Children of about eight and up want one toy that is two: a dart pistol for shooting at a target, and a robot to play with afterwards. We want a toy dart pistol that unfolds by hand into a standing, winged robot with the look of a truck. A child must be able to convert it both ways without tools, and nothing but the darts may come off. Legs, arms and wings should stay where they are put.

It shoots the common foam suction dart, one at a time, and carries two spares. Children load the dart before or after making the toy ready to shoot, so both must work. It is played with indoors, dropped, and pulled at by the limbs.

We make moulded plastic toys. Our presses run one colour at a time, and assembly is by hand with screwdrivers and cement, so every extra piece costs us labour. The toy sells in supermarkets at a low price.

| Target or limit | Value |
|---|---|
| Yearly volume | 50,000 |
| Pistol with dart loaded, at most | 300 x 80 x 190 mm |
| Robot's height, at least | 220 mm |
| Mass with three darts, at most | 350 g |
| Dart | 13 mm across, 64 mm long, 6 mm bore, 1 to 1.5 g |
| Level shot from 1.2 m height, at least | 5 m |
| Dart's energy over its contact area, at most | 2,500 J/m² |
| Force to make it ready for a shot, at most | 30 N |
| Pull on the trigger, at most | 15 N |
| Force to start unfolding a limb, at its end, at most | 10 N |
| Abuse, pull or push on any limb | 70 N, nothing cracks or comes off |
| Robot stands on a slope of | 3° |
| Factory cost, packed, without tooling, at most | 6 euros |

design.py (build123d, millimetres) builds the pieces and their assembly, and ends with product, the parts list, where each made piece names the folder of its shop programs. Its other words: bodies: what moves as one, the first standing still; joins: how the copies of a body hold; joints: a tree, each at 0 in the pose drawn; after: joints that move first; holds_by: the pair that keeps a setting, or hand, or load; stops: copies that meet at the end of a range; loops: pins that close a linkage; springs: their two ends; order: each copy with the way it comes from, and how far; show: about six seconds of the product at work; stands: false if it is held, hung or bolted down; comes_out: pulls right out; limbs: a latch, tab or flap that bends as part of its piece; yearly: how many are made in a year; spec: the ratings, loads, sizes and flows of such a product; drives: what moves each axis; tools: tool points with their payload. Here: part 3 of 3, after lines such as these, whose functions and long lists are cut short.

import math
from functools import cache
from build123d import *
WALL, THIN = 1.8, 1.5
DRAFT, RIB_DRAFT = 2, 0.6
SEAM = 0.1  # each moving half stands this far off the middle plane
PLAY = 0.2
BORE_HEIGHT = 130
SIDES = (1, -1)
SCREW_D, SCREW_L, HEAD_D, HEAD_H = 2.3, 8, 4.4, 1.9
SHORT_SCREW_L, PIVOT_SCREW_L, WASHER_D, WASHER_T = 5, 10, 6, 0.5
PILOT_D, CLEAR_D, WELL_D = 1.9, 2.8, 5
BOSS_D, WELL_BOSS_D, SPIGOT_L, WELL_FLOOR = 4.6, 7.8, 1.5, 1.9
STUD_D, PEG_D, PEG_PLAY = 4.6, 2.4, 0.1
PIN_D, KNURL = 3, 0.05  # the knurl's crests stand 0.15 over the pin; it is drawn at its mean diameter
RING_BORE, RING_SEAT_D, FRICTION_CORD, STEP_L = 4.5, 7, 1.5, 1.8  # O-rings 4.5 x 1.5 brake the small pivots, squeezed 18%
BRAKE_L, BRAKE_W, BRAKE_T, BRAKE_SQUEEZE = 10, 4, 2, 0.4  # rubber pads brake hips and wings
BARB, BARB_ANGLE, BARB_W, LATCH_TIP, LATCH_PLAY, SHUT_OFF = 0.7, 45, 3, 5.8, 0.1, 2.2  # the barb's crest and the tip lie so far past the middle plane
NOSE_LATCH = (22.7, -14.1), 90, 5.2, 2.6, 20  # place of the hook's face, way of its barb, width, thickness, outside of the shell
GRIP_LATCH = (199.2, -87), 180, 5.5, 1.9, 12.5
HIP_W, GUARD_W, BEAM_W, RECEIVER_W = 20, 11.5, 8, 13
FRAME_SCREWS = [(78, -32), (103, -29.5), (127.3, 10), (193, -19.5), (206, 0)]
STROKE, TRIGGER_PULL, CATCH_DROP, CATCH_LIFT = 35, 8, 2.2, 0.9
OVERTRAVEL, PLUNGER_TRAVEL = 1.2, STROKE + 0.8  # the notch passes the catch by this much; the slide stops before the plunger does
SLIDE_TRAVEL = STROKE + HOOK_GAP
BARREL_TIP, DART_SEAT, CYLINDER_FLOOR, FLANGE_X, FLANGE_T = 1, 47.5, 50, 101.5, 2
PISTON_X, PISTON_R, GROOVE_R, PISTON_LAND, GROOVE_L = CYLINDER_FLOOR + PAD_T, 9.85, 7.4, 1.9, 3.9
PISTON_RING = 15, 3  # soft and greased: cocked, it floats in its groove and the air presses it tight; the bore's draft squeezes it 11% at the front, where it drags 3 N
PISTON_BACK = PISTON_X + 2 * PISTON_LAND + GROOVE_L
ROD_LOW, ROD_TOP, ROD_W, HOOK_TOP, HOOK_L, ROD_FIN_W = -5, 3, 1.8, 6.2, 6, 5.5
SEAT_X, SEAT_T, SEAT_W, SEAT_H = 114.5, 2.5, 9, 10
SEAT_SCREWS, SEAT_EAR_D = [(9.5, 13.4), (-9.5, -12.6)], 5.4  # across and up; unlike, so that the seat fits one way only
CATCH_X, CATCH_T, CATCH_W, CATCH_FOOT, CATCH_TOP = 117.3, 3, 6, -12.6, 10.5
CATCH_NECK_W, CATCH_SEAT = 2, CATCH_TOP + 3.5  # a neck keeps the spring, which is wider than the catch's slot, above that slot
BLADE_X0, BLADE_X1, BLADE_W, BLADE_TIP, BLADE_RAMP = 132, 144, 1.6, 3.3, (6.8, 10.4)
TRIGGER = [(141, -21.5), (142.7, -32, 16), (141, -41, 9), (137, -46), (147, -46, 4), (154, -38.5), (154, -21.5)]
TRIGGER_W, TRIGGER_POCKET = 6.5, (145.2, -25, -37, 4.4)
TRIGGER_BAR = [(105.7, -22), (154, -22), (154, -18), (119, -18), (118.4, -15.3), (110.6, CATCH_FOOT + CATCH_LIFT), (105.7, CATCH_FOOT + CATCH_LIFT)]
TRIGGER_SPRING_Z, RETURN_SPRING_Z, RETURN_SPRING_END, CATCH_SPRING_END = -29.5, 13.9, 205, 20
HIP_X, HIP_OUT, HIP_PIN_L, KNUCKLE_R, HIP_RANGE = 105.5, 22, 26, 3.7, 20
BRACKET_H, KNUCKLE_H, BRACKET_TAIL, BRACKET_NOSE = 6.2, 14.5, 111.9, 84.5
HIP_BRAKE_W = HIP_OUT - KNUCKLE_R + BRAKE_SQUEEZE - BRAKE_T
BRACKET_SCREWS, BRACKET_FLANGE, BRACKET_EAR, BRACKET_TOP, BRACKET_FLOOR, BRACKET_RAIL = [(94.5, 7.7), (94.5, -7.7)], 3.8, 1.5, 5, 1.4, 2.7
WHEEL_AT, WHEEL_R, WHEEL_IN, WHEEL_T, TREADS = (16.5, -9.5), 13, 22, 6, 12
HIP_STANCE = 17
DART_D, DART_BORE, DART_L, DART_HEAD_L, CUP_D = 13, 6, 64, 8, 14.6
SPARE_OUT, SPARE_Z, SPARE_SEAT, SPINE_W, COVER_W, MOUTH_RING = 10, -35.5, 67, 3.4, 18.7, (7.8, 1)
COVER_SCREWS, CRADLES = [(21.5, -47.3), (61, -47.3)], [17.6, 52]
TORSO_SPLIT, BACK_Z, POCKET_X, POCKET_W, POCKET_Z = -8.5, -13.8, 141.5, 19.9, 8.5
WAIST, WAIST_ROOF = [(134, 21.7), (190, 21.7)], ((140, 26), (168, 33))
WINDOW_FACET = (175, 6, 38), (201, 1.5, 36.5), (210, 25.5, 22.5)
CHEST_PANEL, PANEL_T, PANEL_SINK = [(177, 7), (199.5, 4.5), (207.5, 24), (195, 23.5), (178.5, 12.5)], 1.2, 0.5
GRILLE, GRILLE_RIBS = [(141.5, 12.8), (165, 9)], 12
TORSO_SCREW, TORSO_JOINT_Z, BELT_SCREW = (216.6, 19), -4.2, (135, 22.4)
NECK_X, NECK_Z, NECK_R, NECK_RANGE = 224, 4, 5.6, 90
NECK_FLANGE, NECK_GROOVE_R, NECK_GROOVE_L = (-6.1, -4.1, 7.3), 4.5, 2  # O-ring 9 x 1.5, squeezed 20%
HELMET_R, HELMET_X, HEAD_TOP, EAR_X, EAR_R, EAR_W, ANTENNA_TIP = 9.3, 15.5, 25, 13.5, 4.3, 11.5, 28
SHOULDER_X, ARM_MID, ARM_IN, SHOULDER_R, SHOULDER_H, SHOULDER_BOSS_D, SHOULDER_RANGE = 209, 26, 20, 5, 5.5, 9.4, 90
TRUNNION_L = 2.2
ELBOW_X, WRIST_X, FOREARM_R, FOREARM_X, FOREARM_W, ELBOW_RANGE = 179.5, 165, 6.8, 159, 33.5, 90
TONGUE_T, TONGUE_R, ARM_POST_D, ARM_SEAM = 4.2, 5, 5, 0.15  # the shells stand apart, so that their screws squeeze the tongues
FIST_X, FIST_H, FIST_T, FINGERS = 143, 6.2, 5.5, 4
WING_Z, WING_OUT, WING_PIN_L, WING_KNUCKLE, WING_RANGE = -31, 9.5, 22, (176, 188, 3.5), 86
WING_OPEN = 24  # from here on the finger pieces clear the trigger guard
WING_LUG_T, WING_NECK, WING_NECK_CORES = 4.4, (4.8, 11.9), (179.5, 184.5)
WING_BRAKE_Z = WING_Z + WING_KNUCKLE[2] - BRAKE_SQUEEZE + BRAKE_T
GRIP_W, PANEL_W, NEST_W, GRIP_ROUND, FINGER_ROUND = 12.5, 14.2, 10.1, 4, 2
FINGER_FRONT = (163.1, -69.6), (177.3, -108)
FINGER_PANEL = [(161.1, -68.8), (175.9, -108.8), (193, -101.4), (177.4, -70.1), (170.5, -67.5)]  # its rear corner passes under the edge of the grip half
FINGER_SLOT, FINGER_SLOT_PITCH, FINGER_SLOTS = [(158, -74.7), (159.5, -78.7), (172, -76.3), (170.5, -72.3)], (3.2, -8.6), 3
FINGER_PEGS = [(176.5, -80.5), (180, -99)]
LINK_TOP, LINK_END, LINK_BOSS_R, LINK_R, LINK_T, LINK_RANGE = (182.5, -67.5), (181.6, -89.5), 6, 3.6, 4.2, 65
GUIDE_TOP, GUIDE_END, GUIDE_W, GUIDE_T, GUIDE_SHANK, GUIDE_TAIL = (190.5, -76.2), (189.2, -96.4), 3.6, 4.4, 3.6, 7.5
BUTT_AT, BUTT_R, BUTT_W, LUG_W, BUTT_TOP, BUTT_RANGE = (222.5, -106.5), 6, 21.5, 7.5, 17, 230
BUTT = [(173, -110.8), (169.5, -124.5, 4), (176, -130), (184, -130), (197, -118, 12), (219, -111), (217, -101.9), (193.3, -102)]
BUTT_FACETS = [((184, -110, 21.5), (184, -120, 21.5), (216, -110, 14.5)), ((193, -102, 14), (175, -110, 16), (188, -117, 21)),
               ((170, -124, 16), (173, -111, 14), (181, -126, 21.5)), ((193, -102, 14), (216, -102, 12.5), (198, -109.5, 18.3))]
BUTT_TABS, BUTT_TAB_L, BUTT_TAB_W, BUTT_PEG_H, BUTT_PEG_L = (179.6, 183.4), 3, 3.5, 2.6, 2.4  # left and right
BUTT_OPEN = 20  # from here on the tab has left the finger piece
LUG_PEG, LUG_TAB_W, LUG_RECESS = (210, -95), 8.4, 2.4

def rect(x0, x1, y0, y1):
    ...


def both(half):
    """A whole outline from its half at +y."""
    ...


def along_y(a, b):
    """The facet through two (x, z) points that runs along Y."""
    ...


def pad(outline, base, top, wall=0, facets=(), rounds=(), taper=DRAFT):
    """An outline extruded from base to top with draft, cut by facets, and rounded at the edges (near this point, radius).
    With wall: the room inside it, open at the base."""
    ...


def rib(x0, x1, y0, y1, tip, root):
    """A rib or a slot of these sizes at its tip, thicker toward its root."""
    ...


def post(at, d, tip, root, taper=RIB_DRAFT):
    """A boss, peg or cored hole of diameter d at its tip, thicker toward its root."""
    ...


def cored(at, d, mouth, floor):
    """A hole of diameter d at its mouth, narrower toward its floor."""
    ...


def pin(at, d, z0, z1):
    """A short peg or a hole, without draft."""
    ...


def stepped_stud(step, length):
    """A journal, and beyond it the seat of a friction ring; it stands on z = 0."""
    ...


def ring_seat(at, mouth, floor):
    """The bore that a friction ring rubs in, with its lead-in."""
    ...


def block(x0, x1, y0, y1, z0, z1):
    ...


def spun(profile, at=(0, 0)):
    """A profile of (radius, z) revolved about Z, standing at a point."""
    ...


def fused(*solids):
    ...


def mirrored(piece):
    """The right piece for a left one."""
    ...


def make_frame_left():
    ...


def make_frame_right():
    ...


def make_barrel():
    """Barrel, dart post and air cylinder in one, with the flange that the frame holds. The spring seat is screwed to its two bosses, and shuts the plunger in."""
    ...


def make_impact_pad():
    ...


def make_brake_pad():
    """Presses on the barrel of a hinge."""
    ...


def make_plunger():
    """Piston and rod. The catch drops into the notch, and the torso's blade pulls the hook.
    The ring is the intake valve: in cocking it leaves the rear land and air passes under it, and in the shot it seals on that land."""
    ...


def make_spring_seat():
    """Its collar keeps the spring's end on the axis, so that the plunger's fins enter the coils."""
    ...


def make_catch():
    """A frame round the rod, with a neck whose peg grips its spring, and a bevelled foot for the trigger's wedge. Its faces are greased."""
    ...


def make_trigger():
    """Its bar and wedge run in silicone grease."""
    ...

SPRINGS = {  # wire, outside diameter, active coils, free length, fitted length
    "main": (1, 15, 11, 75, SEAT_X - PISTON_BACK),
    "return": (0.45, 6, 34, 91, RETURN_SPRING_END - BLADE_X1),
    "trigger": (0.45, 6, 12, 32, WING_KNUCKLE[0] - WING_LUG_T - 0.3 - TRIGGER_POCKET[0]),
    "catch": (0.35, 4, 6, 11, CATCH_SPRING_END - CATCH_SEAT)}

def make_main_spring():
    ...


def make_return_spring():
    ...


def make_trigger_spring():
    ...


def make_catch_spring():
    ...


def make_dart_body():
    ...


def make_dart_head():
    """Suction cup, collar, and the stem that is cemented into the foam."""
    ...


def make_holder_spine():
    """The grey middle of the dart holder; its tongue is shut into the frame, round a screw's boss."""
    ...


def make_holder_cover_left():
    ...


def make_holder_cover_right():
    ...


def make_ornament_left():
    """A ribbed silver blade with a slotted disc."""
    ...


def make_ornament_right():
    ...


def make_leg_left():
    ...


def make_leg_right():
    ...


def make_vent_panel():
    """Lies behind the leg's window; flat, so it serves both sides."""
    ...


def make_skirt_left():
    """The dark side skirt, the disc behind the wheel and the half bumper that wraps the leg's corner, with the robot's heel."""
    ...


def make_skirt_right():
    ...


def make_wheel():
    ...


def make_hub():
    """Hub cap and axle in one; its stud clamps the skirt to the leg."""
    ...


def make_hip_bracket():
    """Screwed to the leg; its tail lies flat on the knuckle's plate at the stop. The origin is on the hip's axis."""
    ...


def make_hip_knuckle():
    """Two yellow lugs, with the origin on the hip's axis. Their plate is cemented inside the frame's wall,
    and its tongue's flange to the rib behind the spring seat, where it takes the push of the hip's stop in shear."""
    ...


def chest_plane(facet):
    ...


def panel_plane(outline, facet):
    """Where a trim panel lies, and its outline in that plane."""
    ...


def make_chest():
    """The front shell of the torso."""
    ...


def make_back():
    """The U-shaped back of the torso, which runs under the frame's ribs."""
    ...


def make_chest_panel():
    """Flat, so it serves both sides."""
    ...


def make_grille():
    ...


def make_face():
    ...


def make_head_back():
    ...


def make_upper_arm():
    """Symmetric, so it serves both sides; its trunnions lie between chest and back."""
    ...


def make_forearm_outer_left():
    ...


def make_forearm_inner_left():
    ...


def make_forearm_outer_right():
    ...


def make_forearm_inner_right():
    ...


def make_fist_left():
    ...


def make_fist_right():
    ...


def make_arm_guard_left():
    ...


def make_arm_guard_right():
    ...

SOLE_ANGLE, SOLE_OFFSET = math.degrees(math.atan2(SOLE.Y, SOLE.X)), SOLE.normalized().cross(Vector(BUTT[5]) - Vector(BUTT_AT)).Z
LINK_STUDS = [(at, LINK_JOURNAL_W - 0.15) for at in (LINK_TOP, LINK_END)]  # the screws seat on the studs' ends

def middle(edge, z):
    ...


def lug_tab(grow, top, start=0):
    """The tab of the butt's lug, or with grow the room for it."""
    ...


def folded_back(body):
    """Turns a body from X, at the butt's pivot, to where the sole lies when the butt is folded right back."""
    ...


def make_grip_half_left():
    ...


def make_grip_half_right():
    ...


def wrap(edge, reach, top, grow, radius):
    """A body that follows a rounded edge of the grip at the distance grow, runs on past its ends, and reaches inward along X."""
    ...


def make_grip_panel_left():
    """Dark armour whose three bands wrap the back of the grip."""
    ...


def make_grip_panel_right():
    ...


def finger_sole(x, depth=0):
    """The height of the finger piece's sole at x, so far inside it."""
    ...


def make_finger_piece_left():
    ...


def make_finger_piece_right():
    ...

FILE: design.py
def finger_panel_skin():
    slots = [[(x + k * FINGER_SLOT_PITCH[0], y + k * FINGER_SLOT_PITCH[1]) for x, y in FINGER_SLOT] for k in range(FINGER_SLOTS)]
    with BuildPart() as part:
        add(pad(FINGER_PANEL, SEAM, PANEL_W, rounds=[(middle(FINGER_PANEL[:2], PANEL_W), FINGER_ROUND + 1.7)]))
        add([pad(slot, 0, PANEL_W + 1, taper=-1) for slot in slots], mode=Mode.SUBTRACT)
    return part.part


@cache
def make_finger_panel_left():
    """Dark armour with three slots, through which the red finger piece shows."""
    with BuildPart() as part:
        add(finger_panel_skin())
        add(Pos(-0.05, 0) * wrap(FINGER_FRONT, 40, GRIP_W, 0, FINGER_ROUND), mode=Mode.SUBTRACT)
        add([pin(at, PEG_D, GRIP_W - THIN, GRIP_W) for at in FINGER_PEGS])
        add(pin(LINK_END, STUD_D + PLAY + 0.1, 5, 15), mode=Mode.SUBTRACT)
    return part.part


def make_finger_panel_right():
    return mirrored(make_finger_panel_left())


@cache
def make_link_left():
    """Carries the finger piece; screws from inside hold its studs."""
    top = PANEL_W + LINK_T
    with BuildPart() as part:
        with BuildSketch(Plane.XY.offset(PANEL_W)):
            SlotArc(Edge.make_line((LINK_TOP[0] - 4, LINK_TOP[1] - 2), LINK_END), 2 * LINK_R - 0.4)
        extrude(amount=LINK_T)
        fillet(part.edges().group_by(Axis.Z)[-1], 1.2)
        add(spun([(0, PANEL_W), (LINK_BOSS_R, PANEL_W), (LINK_BOSS_R - 0.1, top + 0.5, 1.2), (3.8, top + 0.5), (3.4, top + 1.5, 1), (0, top + 1.8)], LINK_TOP))
        add(spun([(0, PANEL_W), (LINK_R, PANEL_W), (LINK_R - 0.1, top + 0.3, 1.2), (2, top + 0.3), (1.5, top + 1), (0, top + 1.1)], LINK_END))
        for at, foot in LINK_STUDS:
            add(spun([(0, foot), (STUD_D / 2 - 0.35, foot), (STUD_D / 2 - 0.05, foot + 0.3), (STUD_D / 2 + 0.03, PANEL_W), (0, PANEL_W)], at))
            add(cored(at, PILOT_D, foot, top - 0.1), mode=Mode.SUBTRACT)
    return part.part


def make_link_right():
    return mirrored(make_link_left())


def make_guide_link():
    """Splays the finger piece as it swings out; its tail is the stop."""
    top, end = Vector(GUIDE_TOP), Vector(GUIDE_END)
    with BuildPart() as part:
        with BuildSketch():
            SlotArc(Edge.make_line(top + (top - end).normalized() * (GUIDE_TAIL - GUIDE_SHANK / 2), end), GUIDE_SHANK)
            with Locations(GUIDE_TOP, GUIDE_END):
                Circle(STUD_D / 2 + 1.4)
                Circle((STUD_D + PLAY) / 2, mode=Mode.SUBTRACT)
        extrude(amount=GUIDE_T / 2, both=True)
    return part.part


def butt_skin():
    top = BUTT_TOP
    with BuildPart() as part:
        add(pad(BUTT, SEAM, BUTT_W, facets=BUTT_FACETS))
        add(spun([(0, SEAM), (BUTT_R + 0.3, SEAM), (BUTT_R, top, 1.2), (4.2, top), (3.8, top + 1.2, 1), (0, top + 1.6)], BUTT_AT))
    return part.part


def butt_tab(x0):
    """Rises into the finger piece. Its peg crosses the middle plane on to the other finger piece's sole, and so locks both while the grip is shut."""
    x1, low = x0 + BUTT_TAB_L, THIN + 0.15
    band = lambda under, over: [(x0, finger_sole(x0, under)), (x1, finger_sole(x1, under)), (x1, finger_sole(x1, over)), (x0, finger_sole(x0, over))]
    return [pad(band(-2, low + BUTT_PEG_H), SEAM, BUTT_TAB_W, taper=1), pad(band(low, low + BUTT_PEG_H), SEAM, -BUTT_PEG_L, taper=12)]


def butt(tab):
    """Half the butt; its stud turns in the lug."""
    x, y = BUTT_AT
    ribs = [rib(x - 12, x, y + 1.8, y + 8, LUG_W, BUTT_W), pad([(x - 10, y - 2.6), (x, y + 0.6), (x, y - 9), (x - 10, y - 9)], 0, BUTT_W, taper=-RIB_DRAFT)]
    room = pad(BUTT, SEAM, BUTT_W, WALL, BUTT_FACETS).cut(post(BUTT_AT, 2 * BUTT_R, LUG_W, BUTT_W, 0), *ribs)
    with BuildPart() as part:
        add(butt_skin())
        add([room, post(BUTT_AT, 2 * BUTT_R + 0.6, LUG_W, 0, 1), pad(rect(x - 11, x, y - 1.6, y + 8), LUG_W, 0, taper=-1)], mode=Mode.SUBTRACT)
        add(Pos(x, y, LUG_W) * Rot(180, 0, 0) * stepped_stud(STEP_L, LUG_W - LUG_RECESS + PLAY))
        add(cored(BUTT_AT, PILOT_D, LUG_RECESS - PLAY, BUTT_TOP - 1), mode=Mode.SUBTRACT)
        add(butt_tab(tab))
    return part.part


def make_butt_left():
    return butt(BUTT_TABS[0])


def make_butt_right():
    return mirrored(butt(BUTT_TABS[1]))


def lug_skin():
    return fused(cored(BUTT_AT, 2 * BUTT_R, SEAM, LUG_W), lug_tab(0, LUG_W - PLAY), lug_tab(0, GRIP_W - WALL, BUTT_R + 5.5),
                 folded_back(pad(rect(0, BUTT_R + 2, SOLE_OFFSET, SOLE_OFFSET + 3.2), SEAM, LUG_W - PLAY, taper=RIB_DRAFT)))  # the last is the butt's stop


def lug_bore():
    return ring_seat(BUTT_AT, LUG_W, LUG_W - 2 * STEP_L)


@cache
def make_butt_lug_left():
    """The inner half of the butt's hinge; its tab is a channel, cemented into the grip half."""
    with BuildPart() as part:
        add(lug_skin())
        add([lug_tab(-2.2, LUG_W - 2.4, BUTT_R + 0.5), lug_tab(-2.2, GRIP_W - 2 * WALL, BUTT_R + 7.3)], mode=Mode.SUBTRACT)
        add([lug_bore(), pin(BUTT_AT, WASHER_D + 0.8, 0, LUG_RECESS), pin(BUTT_AT, STUD_D + PLAY, 0, LUG_W), pin(LUG_PEG, PEG_D + PEG_PLAY, 0, GRIP_W)], mode=Mode.SUBTRACT)
    return part.part


def make_butt_lug_right():
    return mirrored(make_butt_lug_left())


# Bought parts


def tapping_screw(length, washer=0):
    """Pan head with a cross recess; the origin is under the head."""
    r, head = SCREW_D / 2, HEAD_D / 2
    flange = [(washer / 2, 0), (washer / 2, WASHER_T), (head, WASHER_T)] if washer else [(head, 0)]
    with BuildPart() as part:
        add(spun([(0, -length), (0.25, -length), (r, 0.8 * SCREW_D - length), (r, 0), *flange, (head, 1.1), (1.45, HEAD_H), (0, HEAD_H)]))
        add([block(-1.2, 1.2, -0.28, 0.28, 0.9, 3), block(-0.28, 0.28, -1.2, 1.2, 0.9, 3)], mode=Mode.SUBTRACT)
    return part.part


def make_screw():
    return tapping_screw(SCREW_L)


def make_short_screw():
    return tapping_screw(SHORT_SCREW_L, WASHER_D)


def make_pivot_screw():
    return tapping_screw(PIVOT_SCREW_L, WASHER_D)


def hinge_pin(length, knurl):
    """A steel pin with a straight knurl at the end that goes in last."""
    with BuildPart() as part:
        Cylinder(PIN_D / 2, length, align=(Align.CENTER, Align.CENTER, Align.MIN))
        chamfer(part.edges().filter_by(GeomType.CIRCLE), 0.3)
        add(pin((0, 0), PIN_D + KNURL, length - knurl, length - 0.4))
    return part.part


def make_hip_pin():
    return hinge_pin(HIP_PIN_L, 6)


def make_wing_pin():
    return hinge_pin(WING_PIN_L, 4.4)


def o_ring(bore, cord):
    with BuildPart() as part:
        Torus((bore + cord) / 2, cord / 2)
    return part.part


def make_piston_ring():
    return o_ring(*PISTON_RING)


def make_friction_ring():
    return o_ring(RING_BORE, FRICTION_CORD)


def make_neck_ring():
    return o_ring(2 * NECK_GROOVE_R, FRICTION_CORD)


# Places in the product. side: 1 is left (-y), -1 is right.

TOP = Pos(0, 0, BORE_HEIGHT)
SIDE = TOP * Rot(90, 0, 0)
MAIN_SPRING_AT, CATCH_SPRING_AT = (PISTON_BACK, 0), (CATCH_X + CATCH_T / 2, CATCH_SEAT)
DART_SEATS = [(DART_SEAT, 0, 0), *((SPARE_SEAT, SPARE_Z, side * SPARE_OUT) for side in SIDES)]
PIVOTS = [*LINK_STUDS, (BUTT_AT, LUG_RECESS - PLAY)]
WING_RINGS = [(LINK_TOP, (GRIP_W + PANEL_W) / 2), (BUTT_AT, LUG_W - 1.5 * STEP_L)]


def spot(x, z, w=0):
    """A point of a side drawing, in the product."""
    return [x, -w, BORE_HEIGHT + z]


def outward(side, at, w):
    """A place on that side whose Z points away from the middle plane."""
    return Pos(*spot(*at, side * w)) * Rot(side * 90, 0, 0)


def inward(side, at, w):
    return Pos(*spot(*at, side * w)) * Rot(-side * 90, 0, 0)


def rearward(x, z, w=0):
    """A place whose Z points to the back of the pistol, and whose Y is up."""
    return Location(Plane(spot(x, z, w), x_dir=(0, 1, 0), z_dir=(1, 0, 0)))


def chest_panel_place(side):
    plane = panel_plane(CHEST_PANEL, WINDOW_FACET)[0]
    if side < 0:
        return TOP * Location(plane)
    flip = lambda v: Vector(v.X, -v.Y, v.Z)
    return TOP * Location(Plane(flip(plane.offset(PANEL_T).origin), x_dir=flip(plane.x_dir), z_dir=-flip(plane.z_dir)))


if __name__ == "__main__":
    screw, short_screw, pivot_screw, hip_pin, wing_pin = make_screw(), make_short_screw(), make_pivot_screw(), make_hip_pin(), make_wing_pin()
    knuckle, bracket, wheel, hub, vent_panel = make_hip_knuckle(), make_hip_bracket(), make_wheel(), make_hub(), make_vent_panel()
    upper_arm, chest_panel, guide_link, dart_body, dart_head = make_upper_arm(), make_chest_panel(), make_guide_link(), make_dart_body(), make_dart_head()
    friction_ring, brake_pad = make_friction_ring(), make_brake_pad()
    head = Pos(*spot(NECK_X, NECK_Z))
    assembly = Compound(children=[
        SIDE * make_frame_left(),  # Frame left-1
        SIDE * make_frame_right(),  # Frame right-1
        TOP * make_barrel(),  # Barrel-1
        rearward(CYLINDER_FLOOR, 0) * make_impact_pad(),  # Impact pad-1
        SIDE * make_plunger(),  # Plunger-1
        rearward(PISTON_BACK - PISTON_LAND - PISTON_RING[1] / 2, 0) * make_piston_ring(),  # Piston ring-1
        rearward(*MAIN_SPRING_AT) * make_main_spring(),  # Main spring-1
        rearward(SEAT_X, 0) * make_spring_seat(),  # Spring seat-1
        rearward(CATCH_SPRING_AT[0], 0) * make_catch(),  # Catch-1
        Pos(*spot(*CATCH_SPRING_AT)) * make_catch_spring(),  # Catch spring-1
        SIDE * make_trigger(),  # Trigger-1
        rearward(TRIGGER_POCKET[0], TRIGGER_SPRING_Z) * make_trigger_spring(),  # Trigger spring-1
        rearward(BLADE_X1, RETURN_SPRING_Z) * make_return_spring(),  # Return spring-1
        SIDE * make_holder_spine(),  # Holder spine-1
        SIDE * make_holder_cover_left(),  # Holder cover left-1
        SIDE * make_holder_cover_right(),  # Holder cover right-1
        SIDE * make_ornament_left(),  # Ornament left-1
        SIDE * make_ornament_right(),  # Ornament right-1
        *[rearward(x - DART_L + DART_HEAD_L, z, w) * dart_body for x, z, w in DART_SEATS],  # Dart body
        *[Pos(*spot(x - DART_L + DART_HEAD_L, z, w)) * dart_head for x, z, w in DART_SEATS],  # Dart head
        *[outward(side, (HIP_X, 0), HIP_OUT) * knuckle for side in SIDES],  # Hip knuckle
        *[outward(side, (HIP_X, 0), HIP_OUT) * bracket for side in SIDES],  # Hip bracket
        *[outward(side, (HIP_X, 0), HIP_OUT) * Pos(0, HIP_PIN_L + 1 - KNUCKLE_H) * Rot(90, 0, 0) * hip_pin for side in SIDES],  # Hip pin
        *[outward(side, (HIP_X, 0), HIP_BRAKE_W) * brake_pad for side in SIDES],  # Hip brake
        SIDE * make_leg_left(),  # Leg left-1
        SIDE * make_leg_right(),  # Leg right-1
        SIDE * make_skirt_left(),  # Skirt left-1
        SIDE * make_skirt_right(),  # Skirt right-1
        *[SIDE * Pos(0, 0, side * (HIP_W - WALL - THIN / 2)) * vent_panel for side in SIDES],  # Vent panel
        *[outward(side, WHEEL_AT, WHEEL_IN) * wheel for side in SIDES],  # Wheel
        *[outward(side, WHEEL_AT, WHEEL_IN) * hub for side in SIDES],  # Hub
        TOP * make_chest(),  # Chest-1
        TOP * make_back(),  # Back-1
        TOP * Location(panel_plane(both(GRILLE), along_y(*WAIST_ROOF))[0]) * make_grille(),  # Grille-1
        *[chest_panel_place(side) * chest_panel for side in SIDES],  # Chest panel
        head * make_face(),  # Face-1
        head * make_head_back(),  # Head back-1
        rearward(NECK_X + NECK_FLANGE[1] + NECK_GROOVE_L / 2, NECK_Z) * make_neck_ring(),  # Neck ring-1
        *[outward(side, (0, 0), 0) * upper_arm for side in SIDES],  # Upper arm
        *[Pos(*spot(SHOULDER_X, end * (SHOULDER_H + TRUNNION_L + STEP_L / 2), side * ARM_MID)) * friction_ring for side in SIDES for end in (1, -1)],  # Shoulder ring
        SIDE * make_forearm_outer_left(),  # Forearm outer left-1
        SIDE * make_forearm_outer_right(),  # Forearm outer right-1
        SIDE * make_forearm_inner_left(),  # Forearm inner left-1
        SIDE * make_forearm_inner_right(),  # Forearm inner right-1
        SIDE * make_fist_left(),  # Fist left-1
        SIDE * make_fist_right(),  # Fist right-1
        SIDE * make_arm_guard_left(),  # Arm guard left-1
        SIDE * make_arm_guard_right(),  # Arm guard right-1
        SIDE * make_grip_half_left(),  # Grip half left-1
        SIDE * make_grip_half_right(),  # Grip half right-1
        SIDE * make_grip_panel_left(),  # Grip panel left-1
        SIDE * make_grip_panel_right(),  # Grip panel right-1
        SIDE * make_finger_piece_left(),  # Finger piece left-1
        SIDE * make_finger_piece_right(),  # Finger piece right-1
        SIDE * make_finger_panel_left(),  # Finger panel left-1
        SIDE * make_finger_panel_right(),  # Finger panel right-1
        SIDE * make_link_left(),  # Link left-1
        SIDE * make_link_right(),  # Link right-1
        *[SIDE * Pos(0, 0, side * (GUIDE_W + GUIDE_T / 2)) * guide_link for side in SIDES],  # Guide link
        SIDE * make_butt_left(),  # Butt left-1
        SIDE * make_butt_right(),  # Butt right-1
        SIDE * make_butt_lug_left(),  # Butt lug left-1
        SIDE * make_butt_lug_right(),  # Butt lug right-1
        *[rearward(WING_KNUCKLE[0] - WING_LUG_T - 0.5, WING_Z, side * WING_OUT) * wing_pin for side in SIDES],  # Wing pin
        *[Pos(*spot(sum(WING_KNUCKLE[:2]) / 2, WING_BRAKE_Z - BRAKE_T, side * WING_OUT)) * Rot(0, 0, 90) * brake_pad for side in SIDES],  # Wing brake
        *[outward(side, at, w) * friction_ring for side in SIDES for at, w in WING_RINGS],  # Pivot ring
        *[outward(-1, at, SPIGOT_L + WELL_FLOOR) * screw for at in FRAME_SCREWS],  # Frame screw
        *[rearward(SEAT_X + SEAT_T, z, -y) * screw for y, z in SEAT_SCREWS],  # Seat screw

        *[outward(-1, at, SPINE_W + WELL_FLOOR) * screw for at in COVER_SCREWS],  # Holder screw
        *[outward(side, at, HIP_OUT) * screw for side in SIDES for at in BRACKET_SCREWS],  # Bracket screw
        *[TOP * Pos(x, -side * y, z - WELL_FLOOR) * Rot(180, 0, 0) * screw for (x, y), z in ((TORSO_SCREW, TORSO_JOINT_Z), (BELT_SCREW, TORSO_SPLIT)) for side in SIDES],  # Torso screw
        head * Pos(EAR_X, 0, -SPIGOT_L - WELL_FLOOR) * Rot(180, 0, 0) * screw,  # Head screw-1
        *[inward(side, (x, 0), ARM_MID - TONGUE_T / 2 - WELL_FLOOR) * screw for side in SIDES for x in (ELBOW_X, WRIST_X)],  # Arm screw
        *[inward(side, WHEEL_AT, HIP_W - WALL) * short_screw for side in SIDES],  # Hub screw
        *[inward(side, at, GUIDE_W - 0.1) * short_screw for side in SIDES for at in (GUIDE_TOP, GUIDE_END)],  # Guide screw
        *[inward(side, at, w) * pivot_screw for side in SIDES for at, w in PIVOTS],  # Pivot screw
    ])


RED, BLUE, GREY, DARK, BLACK = "#e0202e plastic", "#1a6fe3 plastic", "#aab1bc plastic", "#474e59 plastic", "#22262c plastic"
YELLOW, WHITE, SILVER, ACETAL = "#f8b414 plastic", "#eceef0 plastic", "#dfe2e6 paint", "#f1efe6 plastic"
HANDED = {"Frame": GREY, "Holder cover": YELLOW, "Ornament": SILVER, "Leg": RED, "Skirt": DARK, "Forearm outer": RED, "Forearm inner": RED, "Fist": BLACK,
          "Arm guard": "#7d8591 plastic", "Grip half": RED, "Grip panel": DARK, "Finger piece": RED, "Finger panel": DARK, "Butt": BLUE, "Butt lug": BLUE}
SINGLE = {"Barrel": RED, "Trigger": RED, "Holder spine": GREY, "Hip knuckle": YELLOW, "Vent panel": WHITE, "Wheel": BLACK, "Hub": SILVER,
          "Chest": BLUE, "Back": BLUE, "Grille": WHITE, "Chest panel": "#cfd2d6 plastic", "Face": BLUE, "Head back": BLUE, "Upper arm": RED}
MADE = {**{f"{name} {hand}": ("ABS", finish) for name, finish in HANDED.items() for hand in ("left", "right")},
        **{name: ("ABS", finish) for name, finish in SINGLE.items()},
        **{name: ("acetal (POM)", ACETAL) for name in ("Plunger", "Spring seat")}, "Catch": ("PA6", ACETAL), **{name: ("acetal (POM)", RED) for name in ("Hip bracket", "Guide link")},
        **{f"Link {hand}": ("acetal (POM)", BLUE) for hand in ("left", "right")},
        **{f"{name.capitalize()} spring": ("spring steel", "zinc steel") for name in SPRINGS},
        "Impact pad": ("rubber NBR", "black rubber"), "Dart body": ("foam", "#ffd21e plastic"), "Dart head": ("TPE", "#f5432a plastic")}
SHORT_SCREW, PIVOT_SCREW = ({"bought": f"washer-head tapping screw PWA {SCREW_D}x{length}", "material": "steel", "finish": "zinc steel", "grams": grams,
                             "threads": [{"male": True, "d": SCREW_D, "pitch": -1, "from": [0, 0, 0], "to": [0, 0, -length]}]} for length, grams in ((SHORT_SCREW_L, 0.3), (PIVOT_SCREW_L, 0.45)))
X, Y, Z = [1, 0, 0], [0, 1, 0], [0, 0, 1]


def latch_limb(name, copy, latch):
    """The hook bends aside at its root until its barb passes the lip."""
    at, way, width, thick, outside = latch
    place, root = Pos(*at) * Rot(0, 0, way), outside - WALL
    room = (place * block(-thick - 0.5, BARB + 0.1, -width / 2 - 0.5, width / 2 + 0.5, -LATCH_TIP - 0.5, root - 0.1)).bounding_box()
    pivot, axis = (place * Pos(-thick / 2, 0)).position, Vector(0, 1).rotate(Axis.Z, way)
    bend = round(math.degrees((BARB - LATCH_PLAY + 0.05) / (root + BARB_W)), 1)
    return {"name": name, "of": copy, "box": [list(room.min), list(room.max)], "at": spot(pivot.X, pivot.Y, root), "axis": [round(axis.X), 0, round(axis.Y)], "range": [0, bend]}


LATCHES = [latch_limb("nose latch", "Leg left-1", NOSE_LATCH), latch_limb("grip latch", "Grip half left-1", GRIP_LATCH)]
NOSE_FREE, GRIP_FREE = ({latch["name"]: latch["range"][1]} for latch in LATCHES)


def put(copies, way=None, travel=30):
    step = {"put": [copies] if isinstance(copies, str) else list(copies)}
    return {**step, "from": way, "travel": travel} if way else step


def limbs(side):
    """Bodies, joins, joints, stops, loops and steps of assembly of one side's leg, arm and wing."""
    hand, n = ("left", 1) if side > 0 else ("right", 2)
    one = lambda name: f"{name} {hand}-1"
    shared = lambda name: f"{name}-{n}"
    pair = lambda name: [f"{name}-{2 * n - 1}", f"{name}-{2 * n}"]
    link_top, link_end, butt_screw = (f"Pivot screw-{len(PIVOTS) * (n - 1) + k + 1}" for k in range(len(PIVOTS)))
    (link_ring, butt_ring), (front_ring, back_ring), (guide_top, guide_end) = pair("Pivot ring"), pair("Shoulder ring"), pair("Guide screw")
    named = lambda name: f"{hand} {name}"
    out, inside, spread = [0, -side, 0], [0, side, 0], [0, 0, side]
    hinge = lambda name, on, moves, at, w, axis, **more: {"name": named(name), "type": "hinge", "on": on, "moves": named(moves), "at": spot(*at, side * w), "axis": axis, **more}
    wing_open = {**GRIP_FREE, named("wing"): WING_OPEN}
    bodies = {"leg": [one("Leg"), one("Skirt"), shared("Vent panel"), shared("Hip bracket"), shared("Hub"), shared("Hub screw"), *pair("Bracket screw")],
              "tyre": [shared("Wheel")], "upper arm": [shared("Upper arm"), front_ring, back_ring],
              "forearm": [one("Forearm outer"), one("Forearm inner"), one("Fist"), one("Arm guard"), *pair("Arm screw")],
              "grip half": [one("Grip half"), one("Grip panel"), one("Butt lug"), guide_top], "link bar": [one("Link"), link_ring, link_top, link_end],
              "finger piece": [one("Finger piece"), one("Finger panel"), guide_end], "guide link": [shared("Guide link")], "butt half": [one("Butt"), butt_ring, butt_screw]}
    return {
        "bodies": {named(name): copies for name, copies in bodies.items()},
        "joins": [[shared("Hip pin"), shared("Hip knuckle"), "press"], [shared("Hip knuckle"), one("Frame"), "glue"], [shared("Wing pin"), one("Frame"), "press"],
                  *([a, b, "glue"] for a, b in ((shared("Vent panel"), one("Leg")), (one("Skirt"), one("Leg")), (one("Ornament"), one("Holder cover")),
                                                (shared("Chest panel"), "Chest-1"), (one("Arm guard"), one("Forearm outer")),
                                                (one("Grip panel"), one("Grip half")), (one("Finger panel"), one("Finger piece")), (one("Butt lug"), one("Grip half")),
                                                (shared("Hip brake"), shared("Hip knuckle")), (shared("Wing brake"), one("Frame"))))],
        "joints": [hinge("hip", "frame", "leg", (HIP_X, 0), HIP_OUT, spread, range=[0, HIP_RANGE], after=NOSE_FREE, holds_by=[shared("Hip brake"), shared("Hip bracket")]),
                   hinge("wheel", named("leg"), "tyre", WHEEL_AT, WHEEL_IN + 2, Y),
                   hinge("shoulder", "torso", "upper arm", (SHOULDER_X, 0), ARM_MID, spread, range=[0, SHOULDER_RANGE], holds_by=[back_ring, "Back-1"]),
                   hinge("elbow", named("upper arm"), "forearm", (ELBOW_X, 0), ARM_MID, Y, range=[0, ELBOW_RANGE], after={named("shoulder"): 40},
                         holds_by=[one("Forearm inner"), shared("Upper arm")]),
                   hinge("wing", "frame", "grip half", (sum(WING_KNUCKLE[:2]) / 2, WING_Z), WING_OUT, [-side, 0, 0], range=[0, WING_RANGE], after=GRIP_FREE, holds_by=[shared("Wing brake"), one("Grip half")]),
                   hinge("link", named("grip half"), "link bar", LINK_TOP, GRIP_W, Y, range=[0, LINK_RANGE], after={**wing_open, named("butt"): BUTT_OPEN}, holds_by=[link_ring, one("Grip panel")]),
                   hinge("finger", named("link bar"), "finger piece", LINK_END, GRIP_W, Y),
                   hinge("guide", named("grip half"), "guide link", GUIDE_TOP, GUIDE_W + GUIDE_T / 2, Y),
                   hinge("butt", named("grip half"), "butt half", BUTT_AT, LUG_W - 3, [0, -1, 0], range=[0, BUTT_RANGE], after=wing_open, holds_by=[butt_ring, one("Butt lug")])],
        "stops": [{"joint": named(joint), "at": at, "between": copies} for joint, at, copies in (
            ("hip", HIP_RANGE, [shared("Hip bracket"), shared("Hip knuckle")]), ("shoulder", SHOULDER_RANGE, [shared("Upper arm"), "Chest-1"]),
            ("elbow", ELBOW_RANGE, [one("Forearm outer"), shared("Upper arm")]), ("link", LINK_RANGE, [shared("Guide link"), one("Grip half")]),
            ("butt", BUTT_RANGE, [one("Butt"), one("Butt lug")]), ("wing", WING_RANGE, [one("Grip half"), one("Frame")]))],
        "loops": [{"between": [named("guide link"), named("finger piece")], "at": spot(*GUIDE_END, side * (GUIDE_W + GUIDE_T / 2)), "axis": Y}],
        "groups": [
            {"group": named("frame"), "steps": [put(one("Frame")), put(shared("Hip knuckle"), inside), put(shared("Hip brake"), out), put(shared("Wing brake"), [0, 0, -1])]},
            {"group": named("cover"), "steps": [put(one("Holder cover")), put(one("Ornament"), out)]},
            {"group": named("leg"), "steps": [put(one("Leg")), put(shared("Vent panel"), inside), put(one("Skirt"), out), put(shared("Wheel"), out), put(shared("Hub"), out),
                                              put(shared("Hub screw"), inside), put(shared("Hip bracket"), out), put(pair("Bracket screw"), out)]},
            {"group": named("arm"), "steps": [put(one("Forearm outer")), put(one("Arm guard"), out), put([shared("Upper arm"), one("Fist")], inside),
                                              put(one("Forearm inner"), inside), put(pair("Arm screw"), inside), put(front_ring, Z), put(back_ring, [0, 0, -1])]},
            {"group": named("finger"), "steps": [put(one("Finger piece")), put(one("Finger panel"), out)]},
            {"group": named("wing"), "steps": [put(one("Grip half")), put(one("Grip panel"), out), put(one("Butt lug"), inside), put([link_ring, butt_ring], out),
                                               put("@" + named("finger"), [-1, 0, 0], 45), put(one("Link"), out), put([link_top, link_end], inside),
                                               put(shared("Guide link"), inside), put([guide_top, guide_end], inside),
                                               {**put(one("Butt"), out), "turn": {"at": spot(*BUTT_AT), "axis": [0, -1, 0], "angle": BUTT_OPEN}}, put(butt_screw, inside)]}],
        "fitting": [put("@" + named("cover"), out), put("@" + named("leg"), out, 50), put(shared("Hip pin"), [0, 0, -side], 60),
                    put("@" + named("wing"), out, 50), put(shared("Wing pin"), X, 50)]}


LEFT, RIGHT = limbs(1), limbs(-1)
DARTS = ["dart", "left spare dart", "right spare dart"]
TORSO_SCREWS = [f"Torso screw-{k}" for k in (1, 2, 3, 4)]
COCKED = {"plunger": STROKE}
ROBOT = {f"{hand} {joint}": angle for hand in ("left", "right") for joint, angle in (("hip", HIP_STANCE), ("shoulder", 40), ("wing", WING_OPEN))}
UNFOLDED = {f"{hand} {joint}": angle for hand in ("left", "right") for joint, angle in (("elbow", 60), ("butt", 80))}
PANEL_NORMAL = chest_plane(WINDOW_FACET).z_dir

product = {
    "name": "Transforming robot toy blaster",
    "yearly": 50000,
    "pieces": {**{name: {"folder": name.lower().replace(" ", "_"), "material": material, "finish": finish} for name, (material, finish) in MADE.items()},
               **{f"{name} screw": {"bought": f"TAPPING {SCREW_D}x{SCREW_L}"} for name in ("Frame", "Seat", "Holder", "Bracket", "Torso", "Head", "Arm")},
               **{f"{name} brake": {"folder": "brake_pad", "material": "rubber NBR", "finish": "black rubber"} for name in ("Hip", "Wing")},
               "Piston ring": {"bought": "O-ring {}x{}, 50 Shore A".format(*PISTON_RING), "material": "rubber NBR", "finish": "black rubber", "grams": 0.5},
               "Hub screw": SHORT_SCREW, "Guide screw": SHORT_SCREW, "Pivot screw": PIVOT_SCREW,
               **{name: {"bought": f"knurled hinge pin {PIN_D}x{length}", "material": "steel", "finish": "zinc steel", "grams": grams}
                  for name, length, grams in (("Hip pin", HIP_PIN_L, 1.4), ("Wing pin", WING_PIN_L, 1.2))},
               **{f"{name} ring": {"bought": f"ORING {bore:g}x{cord}", "material": "rubber NBR"} for name, (bore, cord) in (
                   ("Neck", (2 * NECK_GROOVE_R, FRICTION_CORD)), ("Shoulder", (RING_BORE, FRICTION_CORD)), ("Pivot", (RING_BORE, FRICTION_CORD)))}},
    "bodies": {"frame": ["Frame left-1", "Frame right-1"],
               "torso": ["Chest-1", "Back-1", "Grille-1", "Chest panel-1", "Chest panel-2", *TORSO_SCREWS],
               "head": ["Face-1", "Head back-1", "Head screw-1", "Neck ring-1"], "plunger": ["Plunger-1", "Piston ring-1"], "catch": ["Catch-1"], "trigger": ["Trigger-1"],
               **{name: [f"Dart body-{k}", f"Dart head-{k}"] for k, name in enumerate(DARTS, 1)}, **LEFT["bodies"], **RIGHT["bodies"]},
    # Glue is solvent cement between ABS pieces, and cyanoacrylate on rubber and foam.
    "joins": [["Grille-1", "Chest-1", "glue"], ["Head back-1", "Face-1", "glue"], ["Impact pad-1", "Barrel-1", "press"],
              *([f"Dart head-{k}", f"Dart body-{k}", "glue"] for k in (1, 2, 3)), *LEFT["joins"], *RIGHT["joins"]],
    # The torso's blade draws the plunger back, the catch drops by its spring, and the trigger's wedge lifts it again.
    "joints": [{"name": "slide", "type": "slide", "on": "frame", "moves": "torso", "at": spot(170, BACK_Z + 1), "axis": X, "range": [0, SLIDE_TRAVEL], "after": COCKED},
               {"name": "plunger", "type": "slide", "on": "frame", "moves": "plunger", "at": spot(PISTON_X, 0), "axis": X, "range": [0, PLUNGER_TRAVEL]},
               {"name": "catch", "type": "slide", "on": "frame", "moves": "catch", "at": spot(CATCH_SPRING_AT[0], 0), "axis": Z, "range": [-CATCH_DROP, CATCH_LIFT], "after": COCKED},
               {"name": "trigger", "type": "slide", "on": "frame", "moves": "trigger", "at": spot(TRIGGER[0][0], TRIGGER_BAR[0][1] + 2), "axis": X, "range": [0, TRIGGER_PULL], "after": {"catch": CATCH_LIFT}},
               {"name": "neck", "type": "hinge", "on": "torso", "moves": "head", "at": spot(NECK_X - 1, NECK_Z), "axis": X, "range": [-NECK_RANGE, NECK_RANGE], "holds_by": ["Neck ring-1", "Chest-1"]},
               *({"name": name, "type": "slide", "on": "frame", "moves": name, "at": spot(*seat), "axis": [-1, 0, 0], "range": [0, 150 if name == "dart" else DART_L], "comes_out": True}
                 for name, seat in zip(DARTS, DART_SEATS)),
               *LEFT["joints"], *RIGHT["joints"]],
    "stops": [{"joint": "slide", "at": SLIDE_TRAVEL, "between": ["Chest-1", "Frame left-1"]}, {"joint": "plunger", "at": 0, "between": ["Plunger-1", "Impact pad-1"]},
              {"joint": "plunger", "at": PLUNGER_TRAVEL, "between": ["Plunger-1", "Spring seat-1"]}, {"joint": "trigger", "at": TRIGGER_PULL, "between": ["Trigger-1", "Frame left-1"]},
              *LEFT["stops"], *RIGHT["stops"]],
    "loops": [*LEFT["loops"], *RIGHT["loops"]],
    "limbs": LATCHES,
    "springs": [{"copy": "Main spring-1", "from": ["plunger", spot(*MAIN_SPRING_AT)], "to": ["frame", spot(SEAT_X, 0)]},
                {"copy": "Return spring-1", "from": ["torso", spot(BLADE_X1, RETURN_SPRING_Z)], "to": ["frame", spot(RETURN_SPRING_END, RETURN_SPRING_Z)]},
                {"copy": "Trigger spring-1", "from": ["trigger", spot(TRIGGER_POCKET[0], TRIGGER_SPRING_Z)], "to": ["frame", spot(TRIGGER_POCKET[0] + SPRINGS["trigger"][4], TRIGGER_SPRING_Z)]},
                {"copy": "Catch spring-1", "from": ["catch", spot(*CATCH_SPRING_AT)], "to": ["frame", spot(CATCH_SPRING_AT[0], CATCH_SPRING_END)]}],
    "order": [*LEFT["groups"], *RIGHT["groups"],
              {"group": "plunger", "steps": [put("Plunger-1"), put("Piston ring-1", [-1, 0, 0])]},
              {"group": "launcher", "steps": [put("Barrel-1"), put("Impact pad-1", X, 70), put("@plunger", X, 70), put("Main spring-1", X, 100), put("Spring seat-1", X, 45),
                                              put(["Seat screw-1", "Seat screw-2"], X, 45), {"put": ["Catch-1"], "path": [[0, 0, HOOK_TOP - ROD_TOP + 0.2], [40, 0, 0]]}, put("Catch spring-1", Z)]},
              {"group": "trigger", "steps": [put("Trigger-1"), put("Trigger spring-1", X)]},
              {"group": "head", "steps": [put("Face-1"), put("Head back-1", [0, 0, -1]), put("Head screw-1", [0, 0, -1]), put("Neck ring-1", [-1, 0, 0])]},
              {"group": "chest", "steps": [put("Chest-1"), put("Grille-1", Z),
                                           *(put(f"Chest panel-{n}", [PANEL_NORMAL.X, -side * PANEL_NORMAL.Y, PANEL_NORMAL.Z]) for n, side in enumerate(SIDES, 1))]},
              *({"group": name, "steps": [put(f"Dart body-{k}"), put(f"Dart head-{k}", [-1, 0, 0])]} for k, name in enumerate(DARTS, 1)),
              put("@left frame"), put("@launcher", Y, 50), put("@trigger", Y, 40), put(["Return spring-1", "Holder spine-1"], Y, 40), put("@right frame", Y, 50),
              put([f"Frame screw-{k + 1}" for k in range(len(FRAME_SCREWS))], Y),
              *LEFT["fitting"], *RIGHT["fitting"], put(["Holder screw-1", "Holder screw-2"], Y),
              put("Back-1", X, 110), put("@left arm", Z, 50), put("@right arm", Z, 50), put("@head", Z, 50), put("@chest", Z, 60), put(TORSO_SCREWS, [0, 0, -1]),
              *(put("@" + name, [-1, 0, 0], 80) for name in DARTS)],
    "show": [{"move": {"slide": SLIDE_TRAVEL, **COCKED}, "seconds": 0.7}, {"move": {"catch": -CATCH_DROP}, "seconds": 0.1}, {"move": {"slide": 0, "plunger": STROKE - OVERTRAVEL}, "seconds": 0.4},
             {"move": {"trigger": TRIGGER_PULL - 1, "catch": CATCH_LIFT}, "seconds": 0.3}, {"move": {"trigger": TRIGGER_PULL, "plunger": 0, "dart": 150}, "seconds": 0.3},
             {"move": {"trigger": 0}, "seconds": 0.2}, {"move": {"catch": 0}, "seconds": 0.1}, {"move": {**NOSE_FREE, **GRIP_FREE}, "seconds": 0.1}, {"move": ROBOT, "seconds": 1.3},
             {"move": {**UNFOLDED, **{latch["name"]: 0 for latch in LATCHES}}, "seconds": 1}, {"move": {"left link": LINK_RANGE, "right link": LINK_RANGE}, "seconds": 0.7},
             {"move": {"neck": 45, "left shoulder": 85, "right elbow": ELBOW_RANGE, "left wheel": 360, "right wheel": 360}, "seconds": 0.8},
             {"move": {"neck": 0, "left shoulder": 40, "left elbow": 10, "right elbow": 60}, "seconds": 0.7}],
    "tools": [{"on": f"Fist {hand}-1", "at": spot(FIST_X, 0, side * ARM_MID), "payload_kg": 0} for hand, side in zip(("left", "right"), SIDES)],  # closed fists carry nothing
    "drives": [],  # every axis is moved by hand or by a spring
    "stands": False,
    "spec": {"size": [267, 72, 167], "grams": 300,
             "flows": [{"of": "air", "bar": 0.8, "in": spot(CYLINDER_FLOOR + 1, 0), "out": spot(BARREL_TIP + 2, 0), "open": {"dart": 150}, "bore": 2.5}]},
}
